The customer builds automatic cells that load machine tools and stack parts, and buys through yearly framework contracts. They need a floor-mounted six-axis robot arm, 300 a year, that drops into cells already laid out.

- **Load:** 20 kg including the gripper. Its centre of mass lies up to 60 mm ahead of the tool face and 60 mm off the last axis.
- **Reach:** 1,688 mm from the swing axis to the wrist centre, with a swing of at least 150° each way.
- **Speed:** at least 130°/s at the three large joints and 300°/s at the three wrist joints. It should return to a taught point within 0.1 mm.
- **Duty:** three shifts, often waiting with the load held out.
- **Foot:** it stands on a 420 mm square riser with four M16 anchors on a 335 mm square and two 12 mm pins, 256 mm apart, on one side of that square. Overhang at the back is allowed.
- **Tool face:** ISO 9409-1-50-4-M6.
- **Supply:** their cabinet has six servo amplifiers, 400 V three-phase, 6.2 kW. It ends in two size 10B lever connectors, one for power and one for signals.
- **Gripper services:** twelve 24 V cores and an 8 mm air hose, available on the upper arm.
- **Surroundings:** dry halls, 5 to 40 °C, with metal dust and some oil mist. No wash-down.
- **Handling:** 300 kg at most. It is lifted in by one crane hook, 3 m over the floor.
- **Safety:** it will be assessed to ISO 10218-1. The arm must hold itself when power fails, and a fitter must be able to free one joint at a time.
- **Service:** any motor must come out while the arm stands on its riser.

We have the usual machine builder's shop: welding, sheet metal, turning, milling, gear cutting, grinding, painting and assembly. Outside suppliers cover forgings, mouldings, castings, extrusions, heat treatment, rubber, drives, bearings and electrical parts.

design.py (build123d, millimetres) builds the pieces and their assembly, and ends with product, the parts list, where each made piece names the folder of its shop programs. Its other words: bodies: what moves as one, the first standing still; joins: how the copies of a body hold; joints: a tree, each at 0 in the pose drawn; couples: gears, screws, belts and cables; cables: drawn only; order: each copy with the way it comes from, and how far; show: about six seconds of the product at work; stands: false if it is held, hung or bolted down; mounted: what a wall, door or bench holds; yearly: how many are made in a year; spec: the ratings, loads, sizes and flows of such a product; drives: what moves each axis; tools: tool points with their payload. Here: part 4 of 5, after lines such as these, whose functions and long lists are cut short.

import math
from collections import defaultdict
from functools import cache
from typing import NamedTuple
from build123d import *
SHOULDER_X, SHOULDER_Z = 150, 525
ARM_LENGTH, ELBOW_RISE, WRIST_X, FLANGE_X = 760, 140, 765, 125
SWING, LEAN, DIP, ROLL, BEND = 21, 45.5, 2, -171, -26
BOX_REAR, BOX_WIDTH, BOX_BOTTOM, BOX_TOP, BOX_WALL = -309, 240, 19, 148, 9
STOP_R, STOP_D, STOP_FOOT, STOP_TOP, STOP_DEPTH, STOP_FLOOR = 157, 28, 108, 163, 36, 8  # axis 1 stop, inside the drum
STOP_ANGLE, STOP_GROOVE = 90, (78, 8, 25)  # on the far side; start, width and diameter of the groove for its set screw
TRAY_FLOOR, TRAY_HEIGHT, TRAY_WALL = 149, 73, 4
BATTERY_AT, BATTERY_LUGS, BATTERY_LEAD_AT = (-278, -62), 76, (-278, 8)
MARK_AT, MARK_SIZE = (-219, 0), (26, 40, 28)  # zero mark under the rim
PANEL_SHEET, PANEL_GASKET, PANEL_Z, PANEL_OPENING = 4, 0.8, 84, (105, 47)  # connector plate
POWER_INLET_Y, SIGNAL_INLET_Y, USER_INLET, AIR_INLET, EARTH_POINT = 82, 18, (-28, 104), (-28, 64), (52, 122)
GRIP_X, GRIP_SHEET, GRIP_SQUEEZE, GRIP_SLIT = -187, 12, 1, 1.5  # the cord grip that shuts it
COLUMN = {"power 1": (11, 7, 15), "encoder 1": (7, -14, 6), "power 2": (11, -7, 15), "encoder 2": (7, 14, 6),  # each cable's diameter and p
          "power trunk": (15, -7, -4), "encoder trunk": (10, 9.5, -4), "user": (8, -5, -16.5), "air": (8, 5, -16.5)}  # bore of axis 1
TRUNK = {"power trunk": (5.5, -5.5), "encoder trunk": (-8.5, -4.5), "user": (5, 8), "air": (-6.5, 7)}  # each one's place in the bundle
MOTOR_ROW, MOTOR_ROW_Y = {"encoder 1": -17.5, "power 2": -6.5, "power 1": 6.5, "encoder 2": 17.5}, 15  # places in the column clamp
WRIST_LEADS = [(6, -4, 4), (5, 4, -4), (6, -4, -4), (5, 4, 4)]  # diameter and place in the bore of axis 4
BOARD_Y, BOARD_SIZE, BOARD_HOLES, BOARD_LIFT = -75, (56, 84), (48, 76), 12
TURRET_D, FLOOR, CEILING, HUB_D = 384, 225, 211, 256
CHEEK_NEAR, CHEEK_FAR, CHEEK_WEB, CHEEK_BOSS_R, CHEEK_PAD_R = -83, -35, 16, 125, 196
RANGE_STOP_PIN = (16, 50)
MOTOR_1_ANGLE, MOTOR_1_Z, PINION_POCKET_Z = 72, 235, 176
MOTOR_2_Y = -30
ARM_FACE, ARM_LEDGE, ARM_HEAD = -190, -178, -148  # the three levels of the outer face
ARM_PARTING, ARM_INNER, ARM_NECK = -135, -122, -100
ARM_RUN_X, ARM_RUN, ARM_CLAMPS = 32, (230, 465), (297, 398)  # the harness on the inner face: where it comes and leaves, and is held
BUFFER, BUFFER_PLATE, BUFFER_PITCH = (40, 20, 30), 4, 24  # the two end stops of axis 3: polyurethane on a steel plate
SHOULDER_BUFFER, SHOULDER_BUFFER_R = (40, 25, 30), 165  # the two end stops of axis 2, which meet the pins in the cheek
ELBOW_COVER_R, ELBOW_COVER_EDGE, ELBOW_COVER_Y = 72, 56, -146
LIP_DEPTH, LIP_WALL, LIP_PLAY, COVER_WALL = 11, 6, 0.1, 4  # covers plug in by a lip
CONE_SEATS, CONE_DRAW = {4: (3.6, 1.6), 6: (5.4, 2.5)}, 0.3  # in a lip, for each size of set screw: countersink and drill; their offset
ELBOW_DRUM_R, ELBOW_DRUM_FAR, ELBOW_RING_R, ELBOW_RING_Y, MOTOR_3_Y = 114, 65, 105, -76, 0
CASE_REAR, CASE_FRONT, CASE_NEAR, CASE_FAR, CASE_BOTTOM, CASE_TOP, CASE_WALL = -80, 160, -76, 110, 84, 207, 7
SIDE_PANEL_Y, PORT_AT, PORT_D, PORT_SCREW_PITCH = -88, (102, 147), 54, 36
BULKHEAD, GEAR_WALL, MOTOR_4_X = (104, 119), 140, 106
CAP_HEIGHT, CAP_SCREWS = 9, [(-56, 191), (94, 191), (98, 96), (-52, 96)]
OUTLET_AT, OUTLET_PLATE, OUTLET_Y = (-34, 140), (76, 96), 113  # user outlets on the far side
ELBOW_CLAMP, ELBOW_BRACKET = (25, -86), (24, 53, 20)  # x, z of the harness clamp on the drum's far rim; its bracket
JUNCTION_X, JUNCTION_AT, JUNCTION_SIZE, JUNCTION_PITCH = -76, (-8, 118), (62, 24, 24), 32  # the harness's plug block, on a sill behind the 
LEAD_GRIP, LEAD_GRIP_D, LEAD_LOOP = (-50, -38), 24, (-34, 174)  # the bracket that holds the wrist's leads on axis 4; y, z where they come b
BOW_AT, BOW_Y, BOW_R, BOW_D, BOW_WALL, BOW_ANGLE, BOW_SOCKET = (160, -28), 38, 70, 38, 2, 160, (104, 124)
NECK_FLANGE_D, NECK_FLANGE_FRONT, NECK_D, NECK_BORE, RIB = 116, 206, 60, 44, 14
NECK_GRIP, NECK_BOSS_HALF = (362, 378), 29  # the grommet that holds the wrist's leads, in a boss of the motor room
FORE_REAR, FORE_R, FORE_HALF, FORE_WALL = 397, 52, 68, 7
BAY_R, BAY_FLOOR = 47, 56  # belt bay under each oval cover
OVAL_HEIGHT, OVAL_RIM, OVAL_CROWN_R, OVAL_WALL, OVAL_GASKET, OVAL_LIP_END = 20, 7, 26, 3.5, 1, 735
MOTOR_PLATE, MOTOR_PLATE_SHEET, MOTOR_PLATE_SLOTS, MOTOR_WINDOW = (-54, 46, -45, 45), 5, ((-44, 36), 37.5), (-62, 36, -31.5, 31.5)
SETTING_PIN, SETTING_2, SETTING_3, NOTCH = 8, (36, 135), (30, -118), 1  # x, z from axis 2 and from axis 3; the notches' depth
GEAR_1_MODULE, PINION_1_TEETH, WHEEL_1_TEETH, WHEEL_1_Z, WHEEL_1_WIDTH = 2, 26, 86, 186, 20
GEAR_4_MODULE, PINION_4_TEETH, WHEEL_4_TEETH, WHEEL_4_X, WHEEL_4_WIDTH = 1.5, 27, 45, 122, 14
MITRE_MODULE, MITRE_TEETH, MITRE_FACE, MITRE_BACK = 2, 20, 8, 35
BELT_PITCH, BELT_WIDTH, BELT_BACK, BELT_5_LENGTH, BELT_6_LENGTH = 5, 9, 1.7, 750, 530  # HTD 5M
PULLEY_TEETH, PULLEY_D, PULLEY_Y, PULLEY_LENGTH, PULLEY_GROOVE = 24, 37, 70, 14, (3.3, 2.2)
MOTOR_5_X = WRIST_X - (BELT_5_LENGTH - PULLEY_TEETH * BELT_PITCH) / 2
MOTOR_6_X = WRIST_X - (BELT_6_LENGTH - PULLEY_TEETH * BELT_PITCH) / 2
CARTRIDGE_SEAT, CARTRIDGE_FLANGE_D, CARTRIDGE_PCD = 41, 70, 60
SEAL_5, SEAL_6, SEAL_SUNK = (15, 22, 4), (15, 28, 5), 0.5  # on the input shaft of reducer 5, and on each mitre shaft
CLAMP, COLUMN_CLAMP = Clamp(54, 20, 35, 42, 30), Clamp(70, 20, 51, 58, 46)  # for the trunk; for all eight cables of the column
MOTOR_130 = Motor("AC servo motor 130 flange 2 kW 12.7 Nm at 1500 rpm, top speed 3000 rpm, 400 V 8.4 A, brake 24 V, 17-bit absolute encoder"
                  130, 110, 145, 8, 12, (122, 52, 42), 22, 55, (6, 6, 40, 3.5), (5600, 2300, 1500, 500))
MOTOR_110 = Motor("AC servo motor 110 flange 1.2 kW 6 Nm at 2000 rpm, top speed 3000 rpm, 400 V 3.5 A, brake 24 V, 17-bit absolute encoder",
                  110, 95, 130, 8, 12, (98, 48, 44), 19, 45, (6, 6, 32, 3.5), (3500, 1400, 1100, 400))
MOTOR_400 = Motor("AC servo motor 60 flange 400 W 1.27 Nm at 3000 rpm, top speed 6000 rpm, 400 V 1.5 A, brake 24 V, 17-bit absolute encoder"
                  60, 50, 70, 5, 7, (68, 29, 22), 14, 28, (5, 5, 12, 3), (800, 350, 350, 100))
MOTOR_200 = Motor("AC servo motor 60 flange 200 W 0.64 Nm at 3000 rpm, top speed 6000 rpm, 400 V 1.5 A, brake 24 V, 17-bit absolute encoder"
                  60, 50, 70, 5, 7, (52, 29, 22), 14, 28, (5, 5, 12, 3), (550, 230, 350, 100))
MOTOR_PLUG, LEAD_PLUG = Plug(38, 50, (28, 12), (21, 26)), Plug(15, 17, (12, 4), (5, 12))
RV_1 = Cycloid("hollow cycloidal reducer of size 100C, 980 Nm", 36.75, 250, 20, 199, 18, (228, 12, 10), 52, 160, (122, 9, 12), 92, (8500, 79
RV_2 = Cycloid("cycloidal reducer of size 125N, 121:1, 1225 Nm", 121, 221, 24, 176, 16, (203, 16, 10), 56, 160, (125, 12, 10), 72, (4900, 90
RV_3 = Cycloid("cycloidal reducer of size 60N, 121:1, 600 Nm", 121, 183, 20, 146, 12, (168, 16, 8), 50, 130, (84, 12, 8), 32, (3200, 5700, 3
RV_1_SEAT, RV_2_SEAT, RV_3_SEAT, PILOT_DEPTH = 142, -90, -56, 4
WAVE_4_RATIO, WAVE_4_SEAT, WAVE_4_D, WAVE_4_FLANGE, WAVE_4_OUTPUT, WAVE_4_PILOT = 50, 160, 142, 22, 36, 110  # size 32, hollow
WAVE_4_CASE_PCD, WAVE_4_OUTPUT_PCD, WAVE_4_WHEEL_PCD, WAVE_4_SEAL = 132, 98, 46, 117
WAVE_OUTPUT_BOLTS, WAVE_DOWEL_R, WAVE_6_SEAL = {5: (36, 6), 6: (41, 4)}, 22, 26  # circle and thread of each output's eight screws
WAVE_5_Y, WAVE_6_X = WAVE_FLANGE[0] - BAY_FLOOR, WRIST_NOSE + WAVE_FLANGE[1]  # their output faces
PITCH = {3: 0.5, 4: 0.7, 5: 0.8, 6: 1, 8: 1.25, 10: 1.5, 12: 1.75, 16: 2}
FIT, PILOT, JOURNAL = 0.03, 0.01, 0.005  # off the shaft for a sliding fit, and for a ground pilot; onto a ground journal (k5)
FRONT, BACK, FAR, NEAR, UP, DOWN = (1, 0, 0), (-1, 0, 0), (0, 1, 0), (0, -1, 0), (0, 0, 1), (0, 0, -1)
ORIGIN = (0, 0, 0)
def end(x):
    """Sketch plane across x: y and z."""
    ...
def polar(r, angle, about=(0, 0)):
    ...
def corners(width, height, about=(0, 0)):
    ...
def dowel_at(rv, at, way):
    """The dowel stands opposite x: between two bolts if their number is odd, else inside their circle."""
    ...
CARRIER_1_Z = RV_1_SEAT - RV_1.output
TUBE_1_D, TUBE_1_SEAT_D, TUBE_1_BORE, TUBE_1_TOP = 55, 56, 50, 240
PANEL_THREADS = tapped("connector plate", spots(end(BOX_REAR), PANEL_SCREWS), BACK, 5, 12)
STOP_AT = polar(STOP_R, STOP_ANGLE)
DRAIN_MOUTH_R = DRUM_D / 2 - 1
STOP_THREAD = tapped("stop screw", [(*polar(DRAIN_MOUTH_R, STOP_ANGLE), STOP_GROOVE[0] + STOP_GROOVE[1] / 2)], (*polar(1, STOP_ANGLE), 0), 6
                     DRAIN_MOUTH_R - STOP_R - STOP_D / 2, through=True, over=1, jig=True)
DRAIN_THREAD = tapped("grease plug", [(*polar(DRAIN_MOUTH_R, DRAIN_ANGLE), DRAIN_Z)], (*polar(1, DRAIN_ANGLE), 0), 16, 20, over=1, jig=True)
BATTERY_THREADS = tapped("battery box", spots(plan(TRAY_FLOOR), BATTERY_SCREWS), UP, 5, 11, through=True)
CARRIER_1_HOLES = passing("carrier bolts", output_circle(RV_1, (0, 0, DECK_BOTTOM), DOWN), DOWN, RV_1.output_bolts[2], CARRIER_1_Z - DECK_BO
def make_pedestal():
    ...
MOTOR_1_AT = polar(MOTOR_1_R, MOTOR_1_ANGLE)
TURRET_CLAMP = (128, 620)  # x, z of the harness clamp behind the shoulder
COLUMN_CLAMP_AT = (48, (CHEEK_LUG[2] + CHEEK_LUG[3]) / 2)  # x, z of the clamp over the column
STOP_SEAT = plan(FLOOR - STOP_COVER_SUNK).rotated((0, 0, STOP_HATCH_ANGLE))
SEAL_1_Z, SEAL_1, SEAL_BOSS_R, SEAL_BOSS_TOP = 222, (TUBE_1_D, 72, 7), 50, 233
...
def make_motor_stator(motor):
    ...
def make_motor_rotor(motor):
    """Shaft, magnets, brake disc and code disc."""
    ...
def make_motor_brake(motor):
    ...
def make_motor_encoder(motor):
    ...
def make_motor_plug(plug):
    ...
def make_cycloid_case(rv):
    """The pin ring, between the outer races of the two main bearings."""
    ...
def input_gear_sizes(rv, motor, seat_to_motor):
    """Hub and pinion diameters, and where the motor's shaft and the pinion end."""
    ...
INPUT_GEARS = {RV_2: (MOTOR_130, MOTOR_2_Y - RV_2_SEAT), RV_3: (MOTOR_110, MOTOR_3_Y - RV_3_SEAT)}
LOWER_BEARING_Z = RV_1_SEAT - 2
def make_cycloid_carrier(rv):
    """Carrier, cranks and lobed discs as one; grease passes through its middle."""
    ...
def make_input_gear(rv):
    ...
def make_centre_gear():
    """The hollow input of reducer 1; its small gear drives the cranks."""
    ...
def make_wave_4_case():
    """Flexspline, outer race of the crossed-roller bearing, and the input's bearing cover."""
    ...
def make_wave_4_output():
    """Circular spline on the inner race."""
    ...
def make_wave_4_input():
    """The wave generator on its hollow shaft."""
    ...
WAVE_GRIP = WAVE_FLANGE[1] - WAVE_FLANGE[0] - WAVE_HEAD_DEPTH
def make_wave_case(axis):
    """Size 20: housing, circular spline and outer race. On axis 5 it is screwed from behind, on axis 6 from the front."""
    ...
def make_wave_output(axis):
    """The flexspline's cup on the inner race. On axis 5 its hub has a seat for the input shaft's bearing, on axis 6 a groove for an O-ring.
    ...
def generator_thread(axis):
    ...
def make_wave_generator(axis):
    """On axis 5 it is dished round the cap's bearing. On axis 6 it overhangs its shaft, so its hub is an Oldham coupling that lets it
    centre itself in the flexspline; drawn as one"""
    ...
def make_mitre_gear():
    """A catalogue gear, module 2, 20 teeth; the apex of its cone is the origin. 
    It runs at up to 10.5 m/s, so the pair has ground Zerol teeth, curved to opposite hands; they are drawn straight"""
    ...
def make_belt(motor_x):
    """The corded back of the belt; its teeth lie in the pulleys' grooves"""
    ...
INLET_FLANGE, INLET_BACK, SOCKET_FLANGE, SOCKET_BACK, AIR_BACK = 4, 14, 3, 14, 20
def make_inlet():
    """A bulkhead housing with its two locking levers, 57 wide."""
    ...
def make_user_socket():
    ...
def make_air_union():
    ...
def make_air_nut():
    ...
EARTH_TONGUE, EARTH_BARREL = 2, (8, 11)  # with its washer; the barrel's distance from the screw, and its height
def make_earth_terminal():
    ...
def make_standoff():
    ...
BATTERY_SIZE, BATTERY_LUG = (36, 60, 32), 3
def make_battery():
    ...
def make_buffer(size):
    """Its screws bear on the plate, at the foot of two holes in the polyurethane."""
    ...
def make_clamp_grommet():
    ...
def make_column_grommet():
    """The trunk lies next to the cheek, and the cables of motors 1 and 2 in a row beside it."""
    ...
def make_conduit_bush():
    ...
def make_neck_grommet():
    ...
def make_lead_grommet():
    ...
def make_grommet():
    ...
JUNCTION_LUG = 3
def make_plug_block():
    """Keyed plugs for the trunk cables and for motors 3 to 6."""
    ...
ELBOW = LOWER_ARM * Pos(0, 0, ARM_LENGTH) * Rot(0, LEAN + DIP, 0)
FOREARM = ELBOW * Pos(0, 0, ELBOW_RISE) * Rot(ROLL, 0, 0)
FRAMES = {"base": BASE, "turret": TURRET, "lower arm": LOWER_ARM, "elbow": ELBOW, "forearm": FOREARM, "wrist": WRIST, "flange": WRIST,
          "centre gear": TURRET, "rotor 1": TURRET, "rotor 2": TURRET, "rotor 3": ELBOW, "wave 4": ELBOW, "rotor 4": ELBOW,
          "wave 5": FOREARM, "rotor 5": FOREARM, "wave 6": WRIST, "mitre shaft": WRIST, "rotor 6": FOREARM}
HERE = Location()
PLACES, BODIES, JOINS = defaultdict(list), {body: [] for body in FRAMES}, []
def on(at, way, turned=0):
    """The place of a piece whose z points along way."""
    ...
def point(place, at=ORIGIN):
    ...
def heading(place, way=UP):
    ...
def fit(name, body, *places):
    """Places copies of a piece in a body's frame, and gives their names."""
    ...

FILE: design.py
def step(names, way=None, travel=0, lead=None):
    """One step of the assembly; way is where it comes from, in the coordinates of its first or leading copy."""
    name, number = (lead or names[0]).rsplit("-", 1)
    return [{"put": names, "from": heading(PLACES[name][int(number) - 1], way), "travel": travel} if way else {"put": names}]


def put(name, body, place, way=None, travel=0, into=None):
    names = fit(name, body, place)
    if into:
        JOINS.append([names[0], into, "press"])
    return step(names, way, travel)


def tucked(name, body, place, into, *moves):
    """A rubber piece that is pushed home round a corner; moves: its way out, in the body's frame."""
    names = fit(name, body, place)
    JOINS.append([names[0], into, "press"])
    return [{"put": names, "path": [heading(FRAMES[body], move) for move in moves]}]


def aside(name, way, travel, steps):
    """A group that is built on the bench and then goes in as one."""
    return [{"group": name, "steps": steps}] + step([f"@{name}"], way, travel, steps[0]["put"][0])


def screws(body, place, holes, length, grip=0, travel=60, kind="Screw"):
    """Screws in holes of the piece at place; their heads bear grip above the holes' mouths. All have a patch of thread locker."""
    seats = [place * on(at, holes.way) * Pos(0, 0, grip) for at in holes.at]
    size = max(size for size in PITCH if size <= holes.d)
    return step(fit(f"{kind} M{size}x{length}", body, *seats), UP, travel)


def sunk_screws(body, place, holes, length, travel=60):
    return screws(body, place, holes, length, -holes.head[1], travel)


def set_screws(body, place, threads, length, tip, travel=60):
    """Set screws whose tips bear tip below the mouths."""
    return [s for holes in threads for s in screws(body, place, holes, length, length - tip, travel, "Set screw")]


def grease_plugs(body, holes, length, place=HERE):
    """Each gear room has two, far apart: one to fill, one to vent."""
    return set_screws(body, place, [holes], length, length + 0.5)


def cone_screws(body, threads, length, travel):
    """Set screws whose cones stand in the countersinks of a cover's lip."""
    sunk = lambda holes: holes.depth + LIP_PLAY + CONE_SEATS[holes.d][0] / 2 - CONE_DRAW - cone_tip(holes.d)
    return [s for holes in threads for s in screws(body, HERE, holes, length, length - sunk(holes), travel, "Cone screw")]


def key_in(body, place, key, d, middle):
    return put(f"Key {key[0]}x{key[1]}x{key[2]}", body, place * Plane((d / 2 - key[3], 0, middle), UP, FRONT).location, UP, 60)


def o_ring(body, place, middle, z, way, cord=2):
    """An O-ring in its face groove; way is where the groove opens."""
    return put(f"O-ring {middle - cord:g}x{cord:g}", body, place * Pos(0, 0, z - way[2] * 0.4 * cord), way, 150)


def bearing(number, inner, outer, way, travel, shaft):
    """inner and outer: body and place of each ring; shaft: what the inner ring is pressed onto."""
    rings = fit(f"Bearing {number} inner ring", *inner) + fit(f"Bearing {number} outer ring", *outer)
    JOINS.append([rings[0], shaft, "press"])
    return step(rings, way, travel)


MOTORS = {"2 kW": MOTOR_130, "1.2 kW": MOTOR_110, "400 W": MOTOR_400, "200 W": MOTOR_200}


def motor(power, body, place, rotor, turned=0, way=None):
    """A motor and its key; turned is the angle of its shaft."""
    unit = [copy for part in ("stator", "brake", "encoder") for copy in fit(f"Motor {power} {part}", body, place)]
    shaft, sizes = place * Rot(0, 0, turned), MOTORS[power]
    return step(unit + fit(f"Motor {power} rotor", rotor, shaft), way, 60) + key_in(rotor, shaft, sizes.key, sizes.shaft, motor_key_at(sizes))


def sealed_motor(power, body, place, rotor, turned=0):
    middle, cord = motor_seal(MOTORS[power])
    return motor(power, body, place, rotor, turned) + o_ring(body, place, middle, 0, UP, cord)


def plug_places(sizes, place, outlets):
    return [Plane(point(place, at), outlet, heading(place, way)).location for (at, way), outlet in zip(motor_leads(sizes), outlets)]


def plugs(body, places, name="Motor plug"):
    return [s for place in places for s in put(name, body, place, UP, 20)]


def cycloid(axis, rv, case, carrier):
    """case and carrier: their bodies and places."""
    unit = fit(f"Reducer {axis} case", *case) + fit(f"Reducer {axis} carrier", *carrier)
    return aside(f"reducer {axis}", UP, 120, step(unit) + o_ring(*case, rv.spigot + 8, 0, DOWN) + o_ring(*carrier, rv.output_seal, rv.output, UP))


def dowel(body, rv, at, way, into):
    return put("Dowel 10x20", body, on(dowel_at(rv, at, way)[0], way) * Pos(0, 0, -12), UP, 150, into)


def small_dowel(d, length, body, place, proud, into):
    """place: the mouth of its hole."""
    return put(f"Dowel {d}x{length}", body, place * Pos(0, 0, proud - length), UP, 80, into)


def input_gear(axis, rv, rotor, place):
    nose = input_gear_sizes(rv, *INPUT_GEARS[rv])[3]
    return put(f"Reducer {axis} input gear", rotor, place, UP, 70) + put("Screw M6x55", rotor, place * Pos(0, 0, nose), UP, 70)


def gasket(name, body, place):
    """The rubber sheet under a cover; place is the cover's."""
    return put(name, body, place * Pos(0, 0, -(PANEL_GASKET + GASKET_SHEET) / 2), UP, 40)


def pulley(body, place, way):
    return put("Pulley", body, place, way, 40) + set_screws(body, place, [PULLEY_THREAD], 6, PULLEY_D / 2 - key_top(SMALL_KEY, 14), 20)


def harness_clamp(body, at, across, turned, names=("Harness clamp", "Clamp grommet"), sizes=CLAMP, screw=40):
    """It squeezes a split grommet round the cables; turned: the angle of the bundle in it."""
    place = Plane(at, across, Vector(across).cross(Vector(FAR))).location * Pos(0, 0, -sizes.thickness / 2)
    clamp, grommet = fit(names[0], body, place), fit(names[1], body, place * Pos(0, sizes.way / 2) * Rot(0, 0, turned))
    JOINS.append([*clamp, *grommet, "clamp"])
    return step(grommet, heading(Rot(0, 0, -turned), FAR), 60) + step(clamp, FAR, 60) + sunk_screws(body, place, clamp_holes(sizes), screw)


def lined_tube(name, body, place, shape):
    tube, ends = f"{name} tube", (Pos(0, 0, shape.start), on((0, 0, shape.outside[-1][1]), DOWN))
    JOINS.extend([f"{name} liner-{k}", f"{tube}-1", "snap"] for k in (1, 2))
    return put(tube, body, place) + [s for at in ends for s in put(f"{name} liner", body, place * at, DOWN, 100, f"{tube}-1")]


def user_outlets(body, place, socket, threads, union):
    air = place * Pos(*union, PANEL_SHEET)
    return (put("User socket", body, place * Pos(*socket, PANEL_SHEET), UP, 40) + screws(body, place, threads, 8, SOCKET_FLANGE)
            + put("Air union", body, air, UP, 40) + put("Air union nut", body, air * Pos(0, 0, -PANEL_SHEET - 8), DOWN, 40))


MOTOR_1 = on((*MOTOR_1_AT, MOTOR_1_Z), DOWN, 180)
MOTOR_2 = on((SHOULDER_X, MOTOR_2_Y, SHOULDER_Z), NEAR, -90)
MOTOR_3 = on((0, MOTOR_3_Y, 0), NEAR, 180)
MOTOR_4 = on((MOTOR_4_X, *MOTOR_4_AT), FRONT, -90)
MOTOR_5, MOTOR_6 = on((MOTOR_5_X, -BAY_FLOOR, 0), NEAR), on((MOTOR_6_X, BAY_FLOOR, 0), FAR)
PLUGS_1 = plug_places(MOTOR_130, MOTOR_1, [NEAR, NEAR])
PLUGS_2 = plug_places(MOTOR_130, MOTOR_2, [BACK, BACK])
PLUGS_3 = plug_places(MOTOR_110, MOTOR_3, [NEAR, NEAR])
PLUGS_4 = plug_places(MOTOR_400, MOTOR_4, [BACK, BACK])
PLUGS_5, PLUGS_6 = plug_places(MOTOR_400, MOTOR_5, [NEAR, NEAR]), plug_places(MOTOR_200, MOTOR_6, [FAR, FAR])
PANEL = on((BOX_REAR, 0, 0), BACK, 180)
EARTH = PANEL * on(EARTH_THREAD.at[0], DOWN)
BOARD = PANEL * Pos(*BOARD_AT, PANEL_SHEET - BOARD_LIFT) * Rot(0, 180, 0)
OUTLET = on((OUTLET_AT[0], OUTLET_Y + PANEL_GASKET, OUTLET_AT[1]), FAR)


def axis_1():
    """To change motor 1, it is unplugged, lifted 57 mm past the side of motor 2, and drawn off to the far side."""
    seat, gear, turned = on((0, 0, RV_1_SEAT), DOWN), Rot(0, 0, MOTOR_1_ANGLE), 180 - MOTOR_1_ANGLE - 180 / PINION_1_TEETH
    upper, lower, shaft = Pos(0, 0, CEILING), Pos(0, 0, LOWER_BEARING_Z), MOTOR_1 * Rot(0, 0, turned)
    JOINS.append(["Column tube-1", "Pedestal-1", "press"])
    return (put("Pedestal", "base", HERE)
            + aside("column tube", DOWN, 260, lined_tube("Column", "base", HERE, TUBE_1))
            + grease_plugs("base", DRAIN_THREAD, 16)
            + put("Stop pin", "base", Pos(*STOP_AT), UP, 120)
            + set_screws("base", HERE, [STOP_THREAD], 20, DRAIN_MOUTH_R - STOP_R - STOP_GROOVE[2] / 2)
            + small_dowel(SETTING_PIN, 16, "base", Pos(*MARK_AT, TRAY_FLOOR), 8, "Pedestal-1")
            + put("Zero mark", "base", Pos(*MARK_AT, TRAY_FLOOR), UP, 100)
            + sunk_screws("base", Pos(*MARK_AT, TRAY_FLOOR), MARK_HOLES, 25, 100)
            + dowel("base", RV_1, (0, 0, CARRIER_1_Z), UP, "Pedestal-1")
            + aside("turret", UP, 200,
                    put("Turret", "turret", HERE)
                    + shoulder_pins()
                    + put("Column seal", "turret", Pos(0, 0, SEAL_1_Z), DOWN, 120, "Turret-1")
                    + aside("centre gear", DOWN, 120,
                            put("Reducer 1 centre gear", "centre gear", gear)
                            + put("Column wheel", "centre gear", gear, UP, 60)
                            + sunk_screws("centre gear", gear, WHEEL_1.holes, 20)
                            + bearing("6813", ("centre gear", upper), ("turret", upper), UP, 40, "Reducer 1 centre gear-1")
                            + bearing("6813", ("centre gear", lower), ("base", lower), DOWN, 40, "Reducer 1 centre gear-1"))
                    + cycloid(1, RV_1, ("turret", seat), ("base", seat))
                    + screws("turret", HERE, RV_1_THREADS, 35, RV_1.flange, 100))
            + screws("base", HERE, CARRIER_1_HOLES, 40, travel=130)
            + grease_plugs("turret", GREASE_1, 12)
            + aside("motor 1", DOWN, 500,
                    sealed_motor("2 kW", "turret", MOTOR_1, "rotor 1", turned)
                    + put("Column pinion", "rotor 1", shaft, UP, 70)
                    + set_screws("rotor 1", shaft, [PINION_1.holes], 6, PINION_1.holes.depth, 100))
            + screws("turret", HERE, MOTOR_1_THREADS, 25, MOTOR_130.flange, 500)
            + plugs("turret", PLUGS_1))


def buffers(name, seats, threads):
    return [s for seat, holes in zip(seats, threads)
            for s in put(name, "lower arm", seat.location, UP, 60) + screws("lower arm", HERE, holes, 14, BUFFER_PLATE)]


def shoulder_pins():
    """They are pressed in until they are flush with the far side of the web, and are driven out from there."""
    pins = fit("Shoulder stop pin", "turret", *[on(at, NEAR) * Pos(0, 0, -RANGE_STOP_HOLES.depth) for at in RANGE_STOP_HOLES.at])
    return pressed(pins, "Turret-1", UP, 60)


def axis_2():
    seat = on((SHOULDER_X, RV_2_SEAT, SHOULDER_Z), NEAR)
    return (cycloid(2, RV_2, ("turret", seat), ("lower arm", on((0, RV_2_SEAT, 0), NEAR)))
            + screws("turret", HERE, RV_2_THREADS, 40, RV_2.flange, 150)
            + grease_plugs("turret", GREASE_2, 12)
            + aside("motor 2", DOWN, 320, sealed_motor("2 kW", "turret", MOTOR_2, "rotor 2", 90) + input_gear(2, RV_2, "rotor 2", seat))
            + screws("turret", HERE, MOTOR_2_THREADS, 25, MOTOR_130.flange, 320)
            + plugs("turret", PLUGS_2)
            + aside("lower arm", NEAR, 150, put("Lower arm", "lower arm", HERE)
                    + dowel("lower arm", RV_2, (0, CARRIER_2_Y, 0), FAR, "Lower arm-1")
                    + dowel("lower arm", RV_3, (0, CARRIER_3_Y, ARM_LENGTH), FAR, "Lower arm-1")
                    + buffers("Shoulder buffer", SHOULDER_BUFFER_SEATS, SHOULDER_BUFFER_THREADS)
                    + buffers("Elbow buffer", BUFFER_SEATS, BUFFER_THREADS))
            + screws("lower arm", HERE, CARRIER_2_HOLES, 35, travel=100)
            + grease_plugs("lower arm", CARRIER_GREASE[0], 12))


def bow_way(beyond):
    """The point that lies beyond the end of the bow's arc, in line with its tail."""
    x, z = polar(beyond, -BOW_ANGLE, polar(BOW_R, 90 - BOW_ANGLE, BOW_AT))
    return x, BOW_Y, z


def axis_3():
    seat = on((0, RV_3_SEAT, 0), NEAR)
    return (aside("elbow", FAR, 400,
                  put("Elbow housing", "elbow", HERE)
                  + cycloid(3, RV_3, ("elbow", seat), ("lower arm", Pos(0, 0, ARM_LENGTH) * seat))
                  + screws("elbow", HERE, RV_3_THREADS, 35, RV_3.flange, 120)
                  + grease_plugs("elbow", GREASE_3, 10)
                  + aside("motor 3", DOWN, 250, sealed_motor("1.2 kW", "elbow", MOTOR_3, "rotor 3", 180) + input_gear(3, RV_3, "rotor 3", seat))
                  + screws("elbow", HERE, MOTOR_3_THREADS, 25, MOTOR_110.flange, 250)
                  + plugs("elbow", PLUGS_3)
                  + put("Conduit bow", "elbow", Pos(BOW_SOCKET[0], BOW_Y, BOW_TOP), FRONT, 150)
                  + set_screws("elbow", HERE, [BOW_THREADS], 10, 10)
                  + put("Conduit bush", "elbow", Pos(*bow_way(BOW_TAIL)) * Rot(0, BOW_ANGLE, 0) * Plane(ORIGIN, UP, BACK).location, DOWN, BOW_TAIL + 5, "Conduit bow-1"))
            + screws("lower arm", HERE, CARRIER_3_HOLES, 30, travel=120)
            + grease_plugs("lower arm", CARRIER_GREASE[1], 12))

def neck_screw(y, z):
    """It comes in sideways between two ribs."""
    return {"put": fit("Screw M6x20", "forearm", on((NECK_FLANGE_FRONT, y, z), FRONT)), "path": [heading(FOREARM, move) for move in ((40, 0, 0), (0, 3 * y, 3 * z))]}


def axis_4():
    axis, shaft, grip = on((0, *AXIS_4), FRONT), MOTOR_4 * Rot(0, 0, 90), on((LEAD_GRIP[0], *AXIS_4), FRONT)
    JOINS.append(["Elbow tube-1", "Elbow housing-1", "press"])
    return (aside("elbow tube", DOWN, 300, lined_tube("Elbow", "elbow", axis, TUBE_4))
            + aside("reducer 4", UP, 120,
                    step(fit("Reducer 4 case", "elbow", axis) + fit("Reducer 4 output", "forearm", on(ORIGIN, FRONT)) + fit("Reducer 4 input", "wave 4", axis))
                    + o_ring("elbow", axis, WAVE_4_SEAL, WAVE_4_SEAT, DOWN)
                    + put("Roll wheel", "wave 4", axis, DOWN, 40)
                    + sunk_screws("wave 4", axis, WHEEL_4.holes, 16)
                    + put("Elbow seal", "wave 4", axis * Pos(0, 0, WHEEL_4_X), DOWN, 40, "Roll wheel-1"))  # its lip opens toward the gear room
            + put("Guard ring", "elbow", axis, UP, 60)
            + sunk_screws("elbow", axis, GUARD_HOLES, 45, 100)
            + aside("motor 4", DOWN, 300,
                    sealed_motor("400 W", "elbow", MOTOR_4, "rotor 4", 90)
                    + put("Roll pinion", "rotor 4", shaft, UP, 40)
                    + set_screws("rotor 4", shaft, [PINION_4.holes], 6, 7 + FIT / 2)
                    + plugs("elbow", PLUGS_4, "Lead plug"))
            + screws("elbow", HERE, MOTOR_4_THREADS, 14, MOTOR_400.flange, 300)
            + grease_plugs("elbow", GREASE_4, 6)
            + aside("forearm", FRONT, 60, put("Forearm", "forearm", HERE) + small_dowel(6, 16, "forearm", on(NECK_DOWEL.at[0], BACK, -NECK_DOWEL_ANGLE), 6, "Forearm-1"))
            + [neck_screw(y, z) for _, y, z in NECK_HOLES.at]
            + tucked("Neck grommet", "forearm", end(NECK_GRIP[0]).location, "Forearm-1", (MOTOR_5_X - NECK_GRIP[1], 0, 0), (0, -150, 0))
            + aside("lead bracket", DOWN, 80, put("Lead bracket", "elbow", grip) + put("Lead grommet", "elbow", grip, DOWN, 30, "Lead bracket-1"))
            + screws("elbow", HERE, LEAD_THREADS, 20, LEAD_BRACKET_SHEET, 80))


def mitre_cartridge(body, way, turned):
    """A mitre gear on its shaft, in its bearings; the lip of the seal opens toward them."""
    place, number = on(ORIGIN, way), len(PLACES["Mitre shaft"]) + 1
    shaft, seat = place * Rot(0, 0, turned), f"Mitre shaft-{number}"
    near, far = (place * Pos(0, 0, z) for z in (MITRE_BACK, OUTER_BEARING_Z))
    JOINS.append([f"Circlip-{number}", seat, "snap"])
    return (put("Mitre shaft", body, shaft) + key_in(body, shaft, SMALL_KEY, *MITRE_SHAFT_KEYS[0]) + put("Mitre gear", body, shaft, UP, 90)
            + bearing("6902", (body, near), ("wrist", near), UP, 70, seat) + put("Bearing spacer", body, shaft, UP, 60)
            + aside(f"sleeve {number}", UP, 70,
                    put("Cartridge", "wrist", place) + put("Shim", "wrist", place * Pos(0, 0, CARTRIDGE_SEAT), DOWN, 20)
                    + put("O-ring {:g}x{:g}".format(*PILOT_RING), "wrist", place * Pos(0, 0, PILOT_GROOVE[0] + PILOT_GROOVE[1] / 2), DOWN, 20))
            + bearing("6902", (body, far), ("wrist", far), UP, 40, seat) + put("Circlip", body, shaft * Pos(0, 0, CIRCLIP_Z), UP, 40)
            + put("Mitre seal", "wrist", place * Pos(0, 0, SEAL_6_Z), UP, 40, f"Cartridge-{number}") + key_in(body, shaft, SMALL_KEY, *MITRE_SHAFT_KEYS[1]))


def wrist():
    """The mitre gears and their open bearings run in a bath of semi-fluid grease. A lip seal on each of the three fast shafts (3.9 m/s) keeps
    the grease from the belts, and bears twice the 0.14 bar of a warm room; the faces of reducers and caps get liquid gasket."""
    face_5, output_5, face_6 = on((WRIST_X, WAVE_5_Y, 0), FAR), on((0, WAVE_5_Y, 0), FAR), on((WAVE_6_X, 0, 0), FRONT)
    tine, half_tooth = on((WRIST_X, 0, 0), FAR), 180 / MITRE_TEETH
    generator_6, inward, outward = face_6 * Rot(0, 0, half_tooth), Pos(0, 0, INPUT_BEARINGS["6800"][0]), face_5 * Pos(0, 0, INPUT_BEARINGS["6802"][0])
    return (aside("wrist body", FRONT, 150, put("Wrist body", "wrist", HERE) + small_dowel(4, 10, "wrist", on(WRIST_NEAR[-1].at[0], NEAR), 5, "Wrist body-1")
                  + [s for holes in MITRE_GREASE for s in grease_plugs("wrist", holes, 10)])
            + aside("reducer 5", DOWN, 80,
                    step(fit("Reducer 5 case", "forearm", face_5) + fit("Reducer 5 output", "wrist", output_5))
                    + aside("input 5", DOWN, 60,
                            put("Input shaft", "wave 5", face_5)
                            + key_in("wave 5", face_5, *INPUT_SHAFT_KEYS[1])
                            + put("Reducer 5 wave generator", "wave 5", face_5, UP, 40)
                            + set_screws("wave 5", face_5, [generator_thread(5)], 4, 4)
                            + bearing("6800", ("wave 5", face_5 * inward), ("wrist", output_5 * inward), UP, 30, "Input shaft-1")
                            + bearing("6802", ("wave 5", outward), ("forearm", outward), DOWN, 30, "Input shaft-1"))
                    + put("Input cap", "forearm", face_5, DOWN, 40)
                    + screws("forearm", face_5, INPUT_CAP_HOLES, 10, kind="Countersunk screw")
                    + put("Input seal", "forearm", face_5 * on((0, 0, SEAL_5_Z), DOWN), UP, 40, "Input cap-1")
                    + grease_plugs("forearm", GREASE_5, 5, face_5))
            + screws("forearm", HERE, TINE_THREADS[NEAR], 12, WAVE_GRIP)
            + sunk_screws("wrist", HERE, WRIST_OUTPUT_HOLES, 16, 130)
            + aside("cartridge 6", UP, 100,
                    mitre_cartridge("wave 6", FRONT, half_tooth)
                    + put("Reducer 6 wave generator", "wave 6", generator_6, UP, 40)
                    + set_screws("wave 6", generator_6, [generator_thread(6)], 4, 4))
            + screws("wrist", on(ORIGIN, FRONT), CARTRIDGE_HOLES, 12, travel=80)
            + step(fit("Reducer 6 case", "wrist", face_6) + fit("Reducer 6 output", "flange", face_6), UP, 60)
            + screws("wrist", HERE, WAVE_6_THREADS, 16, WAVE_GRIP)
            + o_ring("flange", face_6, WAVE_6_SEAL, 0, UP)
            + aside("tool flange", UP, 40, put("Tool flange", "flange", face_6) + small_dowel(4, 10, "flange", face_6 * on((-WAVE_DOWEL_R, 0, 0), DOWN), 5, "Tool flange-1"))
            + sunk_screws("flange", face_6, TOOL_FLANGE_HOLES[0], 16)
            + aside("cartridge 5", UP, 100, mitre_cartridge("mitre shaft", FAR, 0))
            + screws("wrist", on(ORIGIN, FAR), CARTRIDGE_HOLES, 12, travel=80)
            + bearing("6808", ("wrist", on((0, TINE_BEARING_Y, 0), FAR)), ("forearm", tine * Pos(0, 0, TINE_BEARING_Y)), UP, 50, "Cartridge-2")
            + put("Tine cap", "forearm", tine, UP, 50)
            + screws("forearm", tine, TINE_CAP_HOLES, 12)
            + key_in("wave 5", face_5, *INPUT_SHAFT_KEYS[0])
            + pulley("wave 5", on((WRIST_X, -SHAFT_END, 0), FAR), DOWN)
            + pulley("mitre shaft", on((0, SHAFT_END, 0), NEAR), DOWN)
            + [s for holes in WRIST_GREASE for s in grease_plugs("wrist", holes, 10)])


def belt_drive(axis, power, place, way, leads):
    rotor, belt_y = f"rotor {axis}", PULLEY_Y + (PULLEY_LENGTH - BELT_WIDTH) / 2
    return (aside(f"motor {axis}", UP, 160,
                  motor(power, "forearm", place, rotor)
                  + put("Motor plate", "forearm", place, UP, 60)
                  + screws("forearm", place, MOTOR_PLATE_THREADS, 14, MOTOR_400.flange, 140)
                  + pulley(rotor, place * Pos(0, 0, PULLEY_Y - BAY_FLOOR), UP)
                  + plugs("forearm", leads, "Lead plug"))
            + screws("forearm", HERE, PLATE_THREADS[way], 12, MOTOR_PLATE_SHEET)
            + [{"put": fit(f"Belt {axis}", "forearm", on((0, way[1] * belt_y, 0), way)), "in_place": "wound"}])


def electrics():
    block, battery = on((JUNCTION_X - JUNCTION_LUG, *JUNCTION_AT), FRONT), Pos(*BATTERY_AT, TRAY_FLOOR + TRAY_WALL)
    cap, port = on((CASE_REAR - PANEL_GASKET, 0, 0), BACK, 180), on((PORT_AT[0], SIDE_PANEL_Y - PANEL_GASKET, PORT_AT[1]), NEAR)
    standoffs = fit("Standoff", "base", *[PANEL * on(at, DOWN) for at in STANDOFF_HOLES.at])
    return (harness_clamp("turret", (COLUMN_CLAMP_AT[0], CHEEK_FAR, COLUMN_CLAMP_AT[1]), FRONT, 0, ("Column clamp", "Column grommet"), COLUMN_CLAMP, 55)
            + harness_clamp("turret", (TURRET_CLAMP[0], CHEEK_FAR, TURRET_CLAMP[1]), DOWN, 180)
            + [s for z in ARM_CLAMPS for s in harness_clamp("lower arm", (ARM_RUN_X, ARM_INNER, z), FRONT, -90)]
            + harness_clamp("elbow", (ELBOW_CLAMP[0], ELBOW_DRUM_FAR, ELBOW_CLAMP[1]), DOWN, 0)
            + gasket("Outlet gasket", "elbow", OUTLET)
            + aside("outlet plate", UP, 60, put("Outlet plate", "elbow", OUTLET) + user_outlets("elbow", OUTLET, OUTLET_SOCKET, OUTLET_SOCKET_THREADS, OUTLET_AIR))
            + screws("elbow", HERE, OUTLET_THREADS, 12, PANEL_SHEET + PANEL_GASKET)
            + put("Plug block", "elbow", block, DOWN, 40)
            + screws("elbow", HERE, JUNCTION_THREADS, 8, JUNCTION_LUG)
            + gasket("Cap gasket", "elbow", cap)
            + put("Rear cap", "elbow", cap, UP, 100)
            + screws("elbow", HERE, CAP_THREADS, 14, CAP_HEIGHT - CAP_HOLES.head[1] + PANEL_GASKET)
            + gasket("Port gasket", "elbow", port)
            + put("Port cover", "elbow", port, UP, 60)
            + screws("elbow", HERE, PORT_THREADS, 12, PANEL_SHEET + PANEL_GASKET)
            + tucked("Cord grip", "base", end(GRIP_X).location, "Pedestal-1", (-40, 0, 0), (0, 0, 30), (-150, 0, 0))
            + put("Connector gasket", "base", PANEL * Pos(0, 0, -(PANEL_GASKET + GASKET_SHEET) / 2), UP, 40)
            + aside("connector plate", UP, 80,
                    put("Connector plate", "base", PANEL)
                    + pressed(standoffs, "Connector plate-1", DOWN, 30)
                    + put("Earth terminal", "base", EARTH, UP, 40)
                    + screws("base", PANEL, EARTH_THREAD, 8, EARTH_TONGUE)
                    + put("Board", "base", BOARD, UP, 40)
                    + step(fit("Screw M3x8", "base", *[BOARD * Pos(*at, BOARD_THICKNESS) for at in corners(*BOARD_HOLES)]), UP, 40)
                    + [s for name, at in zip(("Inlet", "Signal inlet"), INLETS) for s in put(name, "base", PANEL * Pos(*at, PANEL_SHEET), UP, 40)]
                    + screws("base", PANEL, INLET_THREADS, 8, INLET_FLANGE)
                    + user_outlets("base", PANEL, USER_SOCKET, SOCKET_THREADS, AIR_UNION))
            + screws("base", HERE, PANEL_THREADS, 14, PANEL_SHEET)
            + put("Battery box", "base", Pos(0, 0, TRAY_FLOOR), BACK, 120)
            + put("Grommet", "base", Pos(*BATTERY_LEAD_AT, TRAY_FLOOR + TRAY_WALL), UP, 100, "Pedestal-1")
            + put("Battery", "base", battery, UP, 100)
            + screws("base", HERE, BATTERY_THREADS, 14, TRAY_WALL + BATTERY_LUG, 100)
            + put("Battery lid", "base", Pos(0, 0, TRAY_FLOOR + TRAY_HEIGHT), UP, 60)
            + screws("base", Pos(0, 0, TRAY_FLOOR), LID_THREADS, 12, PANEL_SHEET))


def pressed(names, into, way, travel):
    JOINS.extend([name, into, "press"] for name in names)
    return step(names, way, travel)


def covers():
    """The cones stand 1.7 mm (M6) and 1 mm (M4) deep in the lips. They draw the arm's covers onto their faces, and the oval ones onto their gaskets."""
    steps = (put("Hatch cover", "turret", HERE, NEAR, 60) + screws("turret", HERE, HATCH_THREADS, 16, HATCH_SEAT)
             + put("Stop cover", "turret", STOP_SEAT.location, UP, 100) + screws("turret", HERE, STOP_COVER_THREADS, 14, PANEL_SHEET, 100)
             + put("Shoulder cover", "lower arm", on((0, ARM_FACE, 0), NEAR), UP, 40)
             + put("Beam cover", "lower arm", on((0, ARM_FACE, 0), NEAR), UP, 40)
             + put("Elbow cover", "lower arm", on((0, ELBOW_COVER_Y, ARM_LENGTH), NEAR), UP, 80))
    for threads in (SHOULDER_COVER_THREADS, BEAM_COVER_THREADS, ELBOW_COVER_THREADS):
        steps += cone_screws("lower arm", threads, 16, 80)
    for way in (NEAR, FAR):
        face = on((0, way[1] * (FORE_HALF + OVAL_GASKET), 0), way)
        steps += put("Oval gasket", "forearm", face * Pos(0, 0, -(OVAL_GASKET + FOAM_SHEET) / 2), UP, 40) + put("Oval cover", "forearm", face, UP, 50)
    return steps + cone_screws("forearm", OVAL_THREADS.values(), 6, 30)


ORDER = (axis_1() + axis_2() + axis_3() + axis_4() + wrist() + belt_drive(5, "400 W", MOTOR_5, NEAR, PLUGS_5) + belt_drive(6, "200 W", MOTOR_6, FAR, PLUGS_6)
         + electrics() + covers())


# ================================================================ harness
def lay(body, corners, radius, across=None, offset=(0, 0), frame=None):
    """Straight runs between corners that are rounded to radius. offset: the place in a bundle, along across and square to it."""
    corners, frame = [Vector(c) for c in corners], frame or FRAMES[body]
    ways = [(b - a).normalized() for a, b in zip(corners, corners[1:])]
    stations = [(corners[0], ways[0])]
    for corner, before, after in zip(corners[1:], ways, ways[1:]):
        half = math.radians(before.get_angle(after)) / 2
        reach, rise = radius * math.tan(half), radius * (1 / math.cos(half) - 1)
        stations += [(corner - before * reach, before), (corner + (after - before).normalized() * rise, (before + after).normalized()), (corner + after * reach, after)]
    stations.append((corners[-1], ways[-1]))
    through = []
    for at, way in stations:
        if across:
            first = (Vector(across) - way * way.dot(Vector(across))).normalized()
            at = at + first * offset[0] + way.cross(first) * offset[1]
        if not through or math.dist(through[-1][1], point(frame, at)) > 1:
            through.append([body, point(frame, at), heading(frame, way)])
    return through


def cable(d, *runs, finish="black rubber"):
    return {"d": d, "finish": finish, "through": [station for run in runs for station in run]}


def outlet_of(place, reach, plug=MOTOR_PLUG):
    """The corner at reach from a plug's outlet, and the outlet."""
    along, out = plug.outlet
    return [point(place, (out + k, 0, along)) for k in (reach, 0)]


PANEL_FACE = BOX_REAR - PANEL_SHEET
COLUMN_BEND, TRUNK_BEND, LEAD_BEND = 46, 54, 19
COLUMN_LEAN = (410, 520)  # between these heights the bundle leans from axis 1 to the column clamp
ROW_X = {name: COLUMN_CLAMP_AT[0] + u for name, u in MOTOR_ROW.items()}
LOOP_2_X, LOOP_2_Y, LOOP_3_X, LOOP_3_Y = 198, 170, -40, 150  # where each loop stands on the turret and on the elbow, and how far its legs reach


def up_the_column(name, start, back=INLET_BACK):
    """From the back of an inlet, through the cord grip and under the deck, into the column tube."""
    _, x, y = COLUMN[name]
    return lay("base", [(PANEL_FACE + back, *start), (-272, *start), (-212, *lane(name)), (-135, *lane(name)), (-75, y, 22 - x), (x, y, 22 - x), (x, y, CARRIER_1_Z)], COLUMN_BEND)


def motor_cable(name, start, arch, far_y, *corners):
    """All eight cables rise together to the column clamp, which takes their weight and their twist: over the 474 mm above the column's foot,
    359 degrees a metre at the ends of the range. Beyond it nothing moves; this one arches over at the height arch, and goes to its plug."""
    d, x, y = COLUMN[name]
    row_x, row_y = ROW_X[name], CHEEK_FAR + COLUMN_CLAMP.way / 2 + MOTOR_ROW_Y
    rise = [(x, y, TUBE_1_TOP), (x, y, COLUMN_LEAN[0]), (row_x, row_y, COLUMN_LEAN[1]), (row_x, row_y, arch), (row_x, far_y, arch)]
    return cable(d, up_the_column(name, start), lay("turret", [*rise, *corners], 3.1 * d))


def trunk(name, start, *corners, back=INLET_BACK, finish="black rubber"):
    """One of the four cables from the base to the elbow housing. 

    Behind each of axes 2 and 3 the bundle stands out in a free loop that reaches past the motor's end. It leaves the lower arm 232 mm from axis 2
    and 297 mm from axis 3, so that it swings outside the turret's cheek and the conduit bow."""
    (d, x, y), (a, b) = COLUMN[name], TRUNK[name]
    (x_2, z_2), (x_3, z_3) = TURRET_CLAMP, ELBOW_CLAMP
    cheek_y, arm_y, drum_y = (face + CLAMP.way / 2 for face in (CHEEK_FAR, ARM_INNER, ELBOW_DRUM_FAR))
    along_the_arm = [(ARM_RUN_X, *at) for at in ((LOOP_2_Y, ARM_RUN[0]), (arm_y, ARM_RUN[0]), (arm_y, ARM_RUN[1]), (LOOP_3_Y, ARM_RUN[1]))]
    corner = BOW_R * math.tan(math.radians(BOW_ANGLE / 4))
    return cable(d, up_the_column(name, start, back),
                 lay("turret", [(x, y, TUBE_1_TOP), (x, y, 270), (-a, cheek_y - b, 340), (-a, cheek_y - b, 370)], COLUMN_BEND),
                 lay("turret", [(u, cheek_y, v) for u, v in ((0, 390), *zip((0, COLUMN_CLAMP_AT[0]), COLUMN_LEAN), (COLUMN_CLAMP_AT[0], z_2), (x_2 + 10, z_2))], TRUNK_BEND, FAR, (-b, a)),
                 lay("turret", [(x_2 + 14, cheek_y, z_2), (LOOP_2_X, cheek_y, z_2), (LOOP_2_X, LOOP_2_Y, z_2)], TRUNK_BEND, UP, (a, b)),
                 lay("lower arm", along_the_arm, TRUNK_BEND, FRONT, (b, -a)),
                 lay("elbow", [(LOOP_3_X, LOOP_3_Y, z_3), (LOOP_3_X, drum_y, z_3), (x_3, drum_y, z_3)], TRUNK_BEND, UP, (-a, -b)),
                 lay("elbow", [(x_3 + 10, drum_y, z_3), (x_3 + 48, drum_y, z_3), bow_way(BOW_TAIL + 28), bow_way(BOW_TAIL)], BOW_R - 10, UP, (-a, -b)),
                 lay("elbow", [bow_way(BOW_TAIL / 2), bow_way(-corner), (BOW_AT[0] + corner, BOW_Y, BOW_TOP), (BOW_SOCKET[1], BOW_Y, BOW_TOP)], BOW_R, FAR, (b, -a)),
                 lay("elbow", [(x, BOW_Y + b, z + a) for x, z in ((BOW_SOCKET[0] + 2, BOW_TOP), (79 + a / 2, BOW_TOP), (47 + a / 2, 82))] + list(corners), 3.05 * d), finish=finish)


def wrist_lead(number, *corners):
    """From the plug block round a loop that never moves to the bracket on axis 4, and straight through the elbow tube to the neck's grommet.

    The four leads lie parallel with axis 4 at zero. Both grommets hold them on the axis, so that they are only twisted, and never bent:
    over the 400 mm between them by 500 degrees a metre at the ends of the range."""
    d, y, z = WRIST_LEADS[number]
    (rear, front), bend = LEAD_GRIP, math.dist(LEAD_LOOP, AXIS_4) / 2
    twisted = [["elbow" if k < 3 else "forearm", point(ELBOW * Pos(0, *AXIS_4) * Rot(ROLL * k / 4, 0, 0), (front + (NECK_GRIP[0] - front) * k / 4, y, z)), heading(ELBOW, FRONT)]
               for k in (1, 2, 3)]
    turn_x = rear + bend + 4
    return cable(d, lay("elbow", [(BLOCK_FRONT, *BLOCK_LEADS), (turn_x, *BLOCK_LEADS), (turn_x, *LEAD_LOOP), (rear + 2, *LEAD_LOOP)], bend + 1, FAR, (z, -y)),
                 lay("elbow", [(rear, *LEAD_LOOP), (rear - bend, *LEAD_LOOP), (rear - bend, *AXIS_4), (front, *AXIS_4)], bend, (0, 1, 1), ((y + z) / math.sqrt(2), (z - y) / math.sqrt(2))), twisted,
                 lay("forearm", [(NECK_GRIP[0], y, z), *corners], 3.05 * d))


def on_board(u, v, reach):
    return [point(BOARD, (u, v, BOARD_THICKNESS + k)) for k in (reach, 0)]


BLOCK_FRONT, BLOCK_SIDE, BLOCK_LEADS = JUNCTION_X - JUNCTION_LUG + JUNCTION_SIZE[2], JUNCTION_AT[0] + JUNCTION_SIZE[0] / 2, (-30, 122)
OUTLET_SOCKET_END, OUTLET_AIR_END = point(OUTLET, (*OUTLET_SOCKET, PANEL_SHEET - SOCKET_BACK)), point(OUTLET, (*OUTLET_AIR, PANEL_SHEET - AIR_BACK))
BOARD_PLUGS = {"brakes": (0, 27), "battery": (-14, -10), "encoders": (14, -26)}
INLET_END = PANEL_FACE + INLET_BACK


def board_loom(d, plug, start, reach):
    corner, end_ = on_board(*BOARD_PLUGS[plug], reach)
    return cable(d, lay("base", [(INLET_END, *start), (corner[0], *start), corner, end_], 3.1 * d))


def earth_wire(y, z):
    """From the earth contact of the power inlet to the connector plate's own screw."""
    out, height = EARTH_BARREL
    corner, barrel = (point(EARTH, (-out, 0, height + k)) for k in (22, 0))
    return cable(3.6, lay("base", [(INLET_END, y, z), (corner[0], y, z), (corner[0], y - 16, corner[2]), corner, barrel], 11.5), finish="#9bbf2a plastic")

def harness():
    battery, (lead_x, lead_y) = on_board(*BOARD_PLUGS["battery"], BATTERY_LEAD_AT[0] - point(BOARD, (0, 0, BOARD_THICKNESS))[0]), BATTERY_LEAD_AT
    power_1, encoder_1, power_2, encoder_2 = (outlet_of(at, 0)[1] for at in PLUGS_1 + PLUGS_2)
    (power_4, encoder_4), (power_5, encoder_5), (power_6, encoder_6) = ([outlet_of(at, reach, LEAD_PLUG) for at, reach in zip(places, reaches)]
                                                                        for places, reaches in ((PLUGS_4, (84, 48)), (PLUGS_5, (22, 32)), (PLUGS_6, (12, 14))))
    return [
        motor_cable("power 1", (91, 62), 596, 73, (ROW_X["power 1"], 73, 530), (66, 28, 440), (66, 28, power_1[2]), (power_1[0], 28, power_1[2]), power_1),
        motor_cable("encoder 1", (28, 104), 584, 48, (ROW_X["encoder 1"], 48, encoder_1[2]), (encoder_1[0], 48, encoder_1[2]), encoder_1),
        motor_cable("power 2", (91, 84), power_2[2], power_2[1], power_2),
        motor_cable("encoder 2", (26, 61), 584, encoder_2[1], (ROW_X["encoder 2"], *encoder_2[1:]), encoder_2),
        trunk("power trunk", (74, 72), (10, 40, 100), (-34, 15, 118), (BLOCK_FRONT, 15, 118)),
        trunk("encoder trunk", (12, 64), (8, 26, 85), (-38, 2, 116), (BLOCK_FRONT, 2, 116)),
        trunk("user", USER_INLET, (-22, 42, 78), (-42, 44, OUTLET_SOCKET_END[2]), OUTLET_SOCKET_END, back=SOCKET_BACK),
        trunk("air", AIR_INLET, (20, 54, 74), (-26, 62, 78), (OUTLET_AT[0], 62, OUTLET_AIR_END[2]), OUTLET_AIR_END, back=AIR_BACK, finish="#2a62c8 plastic"),
        cable(8, lay("elbow", [(-60, BLOCK_SIDE, 112), (-60, 57, 112), (-45, 57, 64), (64, 57, 64), *outlet_of(PLUGS_3[0], 33)], 25)),
        cable(6, lay("elbow", [(-72, BLOCK_SIDE, 112), (-72, 66, 112), (-58, 68, 92), (-58, 68, 50), *outlet_of(PLUGS_3[1], 68)], LEAD_BEND)),
        *[cable(5.5, lay("elbow", [(corner[0], BLOCK_SIDE, 124), (*corner[:2], 124), corner, outlet], 17)) for corner, outlet in (power_4, encoder_4)],
        wrist_lead(0, (388, -4, 4), *power_5),
        wrist_lead(1, (388, 4, -4), *encoder_5),
        wrist_lead(2, (388, -4, -4), (408, -14, -37), (power_6[0][0], 38, -37), *power_6),
        wrist_lead(3, (388, 4, 4), (408, 14, 37), (encoder_6[0][0], 24, 37), *encoder_6),
        board_loom(8, "brakes", (72, 106), 48),
        board_loom(5, "encoders", (8, 90), 20),
        earth_wire(92, 106),
        cable(4, lay("base", [(lead_x, BATTERY_AT[1] + BATTERY_SIZE[1] / 2, 174), (lead_x, lead_y, 174), (lead_x, lead_y, 122), (lead_x, -50, 122), *battery], 13))]


# ================================================================ the product
def copies(name, piece):
    return [place * piece for place in PLACES[name]]


if __name__ == "__main__":
    assembly = Compound(children=[
        *copies("Pedestal", make_pedestal()),  # Pedestal
        *copies("Turret", make_turret()),  # Turret
        *copies("Hatch cover", make_hatch_cover()),  # Hatch cover
        *copies("Lower arm", make_lower_arm()),  # Lower arm
        *copies("Shoulder cover", make_shoulder_cover()),  # Shoulder cover
        *copies("Beam cover", make_beam_cover()),  # Beam cover
        *copies("Elbow cover", make_elbow_cover()),  # Elbow cover
        *copies("Elbow housing", make_elbow_housing()),  # Elbow housing
        *copies("Rear cap", make_rear_cap()),  # Rear cap
        *copies("Conduit bow", make_conduit_bow()),  # Conduit bow
        *copies("Forearm", make_forearm()),  # Forearm
        *copies("Oval cover", make_oval_cover()),  # Oval cover
        *copies("Wrist body", make_wrist_body()),  # Wrist body
        *copies("Column tube", make_column_tube()),  # Column tube
        *copies("Elbow tube", make_elbow_tube()),  # Elbow tube
        *copies("Stop pin", make_stop_pin()),  # Stop pin
        *copies("Guard ring", make_guard_ring()),  # Guard ring
        *copies("Cartridge", make_cartridge()),  # Cartridge
        *copies("Bearing spacer", make_bearing_spacer()),  # Bearing spacer
        *copies("Shim", make_shim()),  # Shim
        *copies("Mitre shaft", make_mitre_shaft()),  # Mitre shaft
        *copies("Tine cap", make_tine_cap()),  # Tine cap
        *copies("Input shaft", make_input_shaft()),  # Input shaft
        *copies("Input cap", make_input_cap()),  # Input cap
        *copies("Tool flange", make_tool_flange()),  # Tool flange
        *copies("Column pinion", make_column_pinion()),  # Column pinion
        *copies("Column wheel", make_column_wheel()),  # Column wheel
        *copies("Roll pinion", make_roll_pinion()),  # Roll pinion
        *copies("Roll wheel", make_roll_wheel()),  # Roll wheel
        *copies("Pulley", make_pulley()),  # Pulley
        *copies("Connector plate", make_connector_plate()),  # Connector plate
        *copies("Connector gasket", make_connector_gasket()),  # Connector gasket
        *copies("Outlet plate", make_outlet_plate()),  # Outlet plate
        *copies("Outlet gasket", make_outlet_gasket()),  # Outlet gasket
        *copies("Port cover", make_port_cover()),  # Port cover
        *copies("Port gasket", make_port_gasket()),  # Port gasket
        *copies("Cap gasket", make_cap_gasket()),  # Cap gasket
        *copies("Motor plate", make_motor_plate()),  # Motor plate
        *copies("Oval gasket", make_oval_gasket()),  # Oval gasket
        *copies("Cord grip", make_cord_grip()),  # Cord grip
        *copies("Harness clamp", make_clamp(CLAMP)),  # Harness clamp
        *copies("Column clamp", make_clamp(COLUMN_CLAMP)),  # Column clamp
        *copies("Lead bracket", make_lead_bracket()),  # Lead bracket
        *copies("Stop cover", make_stop_cover()),  # Stop cover
        *copies("Column liner", make_liner(LINER_1)),  # Column liner
        *copies("Elbow liner", make_liner(LINER_4)),  # Elbow liner
        *copies("Battery box", make_battery_box()),  # Battery box
        *copies("Battery lid", make_battery_lid()),  # Battery lid
        *copies("Zero mark", make_zero_mark()),  # Zero mark
        *copies("Board", make_board()),  # Board
        *copies("Motor 2 kW stator", make_motor_stator(MOTOR_130)),  # Motor 2 kW stator
        *copies("Motor 2 kW rotor", make_motor_rotor(MOTOR_130)),  # Motor 2 kW rotor
        *copies("Motor 2 kW brake", make_motor_brake(MOTOR_130)),  # Motor 2 kW brake
        *copies("Motor 2 kW encoder", make_motor_encoder(MOTOR_130)),  # Motor 2 kW encoder
        *copies("Motor 1.2 kW stator", make_motor_stator(MOTOR_110)),  # Motor 1.2 kW stator
        *copies("Motor 1.2 kW rotor", make_motor_rotor(MOTOR_110)),  # Motor 1.2 kW rotor
        *copies("Motor 1.2 kW brake", make_motor_brake(MOTOR_110)),  # Motor 1.2 kW brake
        *copies("Motor 1.2 kW encoder", make_motor_encoder(MOTOR_110)),  # Motor 1.2 kW encoder
        *copies("Motor 400 W stator", make_motor_stator(MOTOR_400)),  # Motor 400 W stator
        *copies("Motor 400 W rotor", make_motor_rotor(MOTOR_400)),  # Motor 400 W rotor
        *copies("Motor 400 W brake", make_motor_brake(MOTOR_400)),  # Motor 400 W brake
        *copies("Motor 400 W encoder", make_motor_encoder(MOTOR_400)),  # Motor 400 W encoder
        *copies("Motor 200 W stator", make_motor_stator(MOTOR_200)),  # Motor 200 W stator
        *copies("Motor 200 W rotor", make_motor_rotor(MOTOR_200)),  # Motor 200 W rotor
        *copies("Motor 200 W brake", make_motor_brake(MOTOR_200)),  # Motor 200 W brake
        *copies("Motor 200 W encoder", make_motor_encoder(MOTOR_200)),  # Motor 200 W encoder
        *copies("Reducer 1 case", make_cycloid_case(RV_1)),  # Reducer 1 case
        *copies("Reducer 1 carrier", make_cycloid_carrier(RV_1)),  # Reducer 1 carrier
        *copies("Reducer 1 centre gear", make_centre_gear()),  # Reducer 1 centre gear
        *copies("Reducer 2 case", make_cycloid_case(RV_2)),  # Reducer 2 case
        *copies("Reducer 2 carrier", make_cycloid_carrier(RV_2)),  # Reducer 2 carrier
        *copies("Reducer 2 input gear", make_input_gear(RV_2)),  # Reducer 2 input gear
        *copies("Reducer 3 case", make_cycloid_case(RV_3)),  # Reducer 3 case
        *copies("Reducer 3 carrier", make_cycloid_carrier(RV_3)),  # Reducer 3 carrier
        *copies("Reducer 3 input gear", make_input_gear(RV_3)),  # Reducer 3 input gear
        *copies("Reducer 4 case", make_wave_4_case()),  # Reducer 4 case
        *copies("Reducer 4 output", make_wave_4_output()),  # Reducer 4 output
        *copies("Reducer 4 input", make_wave_4_input()),  # Reducer 4 input
        *copies("Reducer 5 case", make_wave_case(5)),  # Reducer 5 case
        *copies("Reducer 5 output", make_wave_output(5)),  # Reducer 5 output
        *copies("Reducer 5 wave generator", make_wave_generator(5)),  # Reducer 5 wave generator
        *copies("Reducer 6 case", make_wave_case(6)),  # Reducer 6 case
        *copies("Reducer 6 output", make_wave_output(6)),  # Reducer 6 output
        *copies("Reducer 6 wave generator", make_wave_generator(6)),  # Reducer 6 wave generator
        *copies("Mitre gear", make_mitre_gear()),  # Mitre gear
        *copies("Belt 5", make_belt(MOTOR_5_X)),  # Belt 5
        *copies("Belt 6", make_belt(MOTOR_6_X)),  # Belt 6
        *copies("Column seal", make_shaft_seal(SEAL_1)),  # Column seal
        *copies("Elbow seal", make_shaft_seal(SEAL_4)),  # Elbow seal
        *copies("Input seal", make_shaft_seal(SEAL_5)),  # Input seal
        *copies("Mitre seal", make_shaft_seal(SEAL_6)),  # Mitre seal
        *copies("Circlip", make_circlip()),  # Circlip
        *copies("Bearing 6800 inner ring", make_bearing_ring("6800", inner=True)),  # Bearing 6800 inner ring
        *copies("Bearing 6800 outer ring", make_bearing_ring("6800", inner=False)),  # Bearing 6800 outer ring
        *copies("Bearing 6802 inner ring", make_bearing_ring("6802", inner=True)),  # Bearing 6802 inner ring
        *copies("Bearing 6802 outer ring", make_bearing_ring("6802", inner=False)),  # Bearing 6802 outer ring
        *copies("Bearing 6902 inner ring", make_bearing_ring("6902", inner=True)),  # Bearing 6902 inner ring
        *copies("Bearing 6902 outer ring", make_bearing_ring("6902", inner=False)),  # Bearing 6902 outer ring
        *copies("Bearing 6808 inner ring", make_bearing_ring("6808", inner=True)),  # Bearing 6808 inner ring
        *copies("Bearing 6808 outer ring", make_bearing_ring("6808", inner=False)),  # Bearing 6808 outer ring
        *copies("Bearing 6813 inner ring", make_bearing_ring("6813", inner=True)),  # Bearing 6813 inner ring
        *copies("Bearing 6813 outer ring", make_bearing_ring("6813", inner=False)),  # Bearing 6813 outer ring
        *copies("Motor plug", make_motor_plug(MOTOR_PLUG)),  # Motor plug
        *copies("Lead plug", make_motor_plug(LEAD_PLUG)),  # Lead plug
        *copies("Inlet", make_inlet()),  # Inlet
        *copies("Signal inlet", make_inlet()),  # Signal inlet
        *copies("User socket", make_user_socket()),  # User socket
        *copies("Air union", make_air_union()),  # Air union
        *copies("Plug block", make_plug_block()),  # Plug block
        *copies("Battery", make_battery()),  # Battery
        *copies("Elbow buffer", make_buffer(BUFFER)),  # Elbow buffer
        *copies("Shoulder buffer", make_buffer(SHOULDER_BUFFER)),  # Shoulder buffer
        *copies("Shoulder stop pin", make_dowel(*RANGE_STOP_PIN)),  # Shoulder stop pin
        *copies("Grommet", make_grommet()),  # Grommet
        *copies("Conduit bush", make_conduit_bush()),  # Conduit bush
        *copies("Clamp grommet", make_clamp_grommet()),  # Clamp grommet
        *copies("Column grommet", make_column_grommet()),  # Column grommet
        *copies("Neck grommet", make_neck_grommet()),  # Neck grommet
        *copies("Lead grommet", make_lead_grommet()),  # Lead grommet
        *copies("Earth terminal", make_earth_terminal()),  # Earth terminal
        *copies("Standoff", make_standoff()),  # Standoff
        *copies("Air union nut", make_air_nut()),  # Air union nut
        *copies("Dowel 4x10", make_diamond_pin(4, 10)),  # Dowel 4x10
        *copies("Dowel 6x16", make_diamond_pin(6, 16)),  # Dowel 6x16
        *copies("Dowel 8x16", make_dowel(8, 16)),  # Dowel 8x16
        *copies("Dowel 10x20", make_diamond_pin(10, 20)),  # Dowel 10x20
        *copies("Key 6x6x40", make_key(MOTOR_130.key)),  # Key 6x6x40
        *copies("Key 6x6x32", make_key(MOTOR_110.key)),  # Key 6x6x32
        *copies("Key 5x5x12", make_key(SMALL_KEY)),  # Key 5x5x12
        *copies("Key 5x5x10", make_key(SHORT_KEY)),  # Key 5x5x10
        *copies("O-ring 24x2", make_o_ring(24, 2)),  # O-ring 24x2
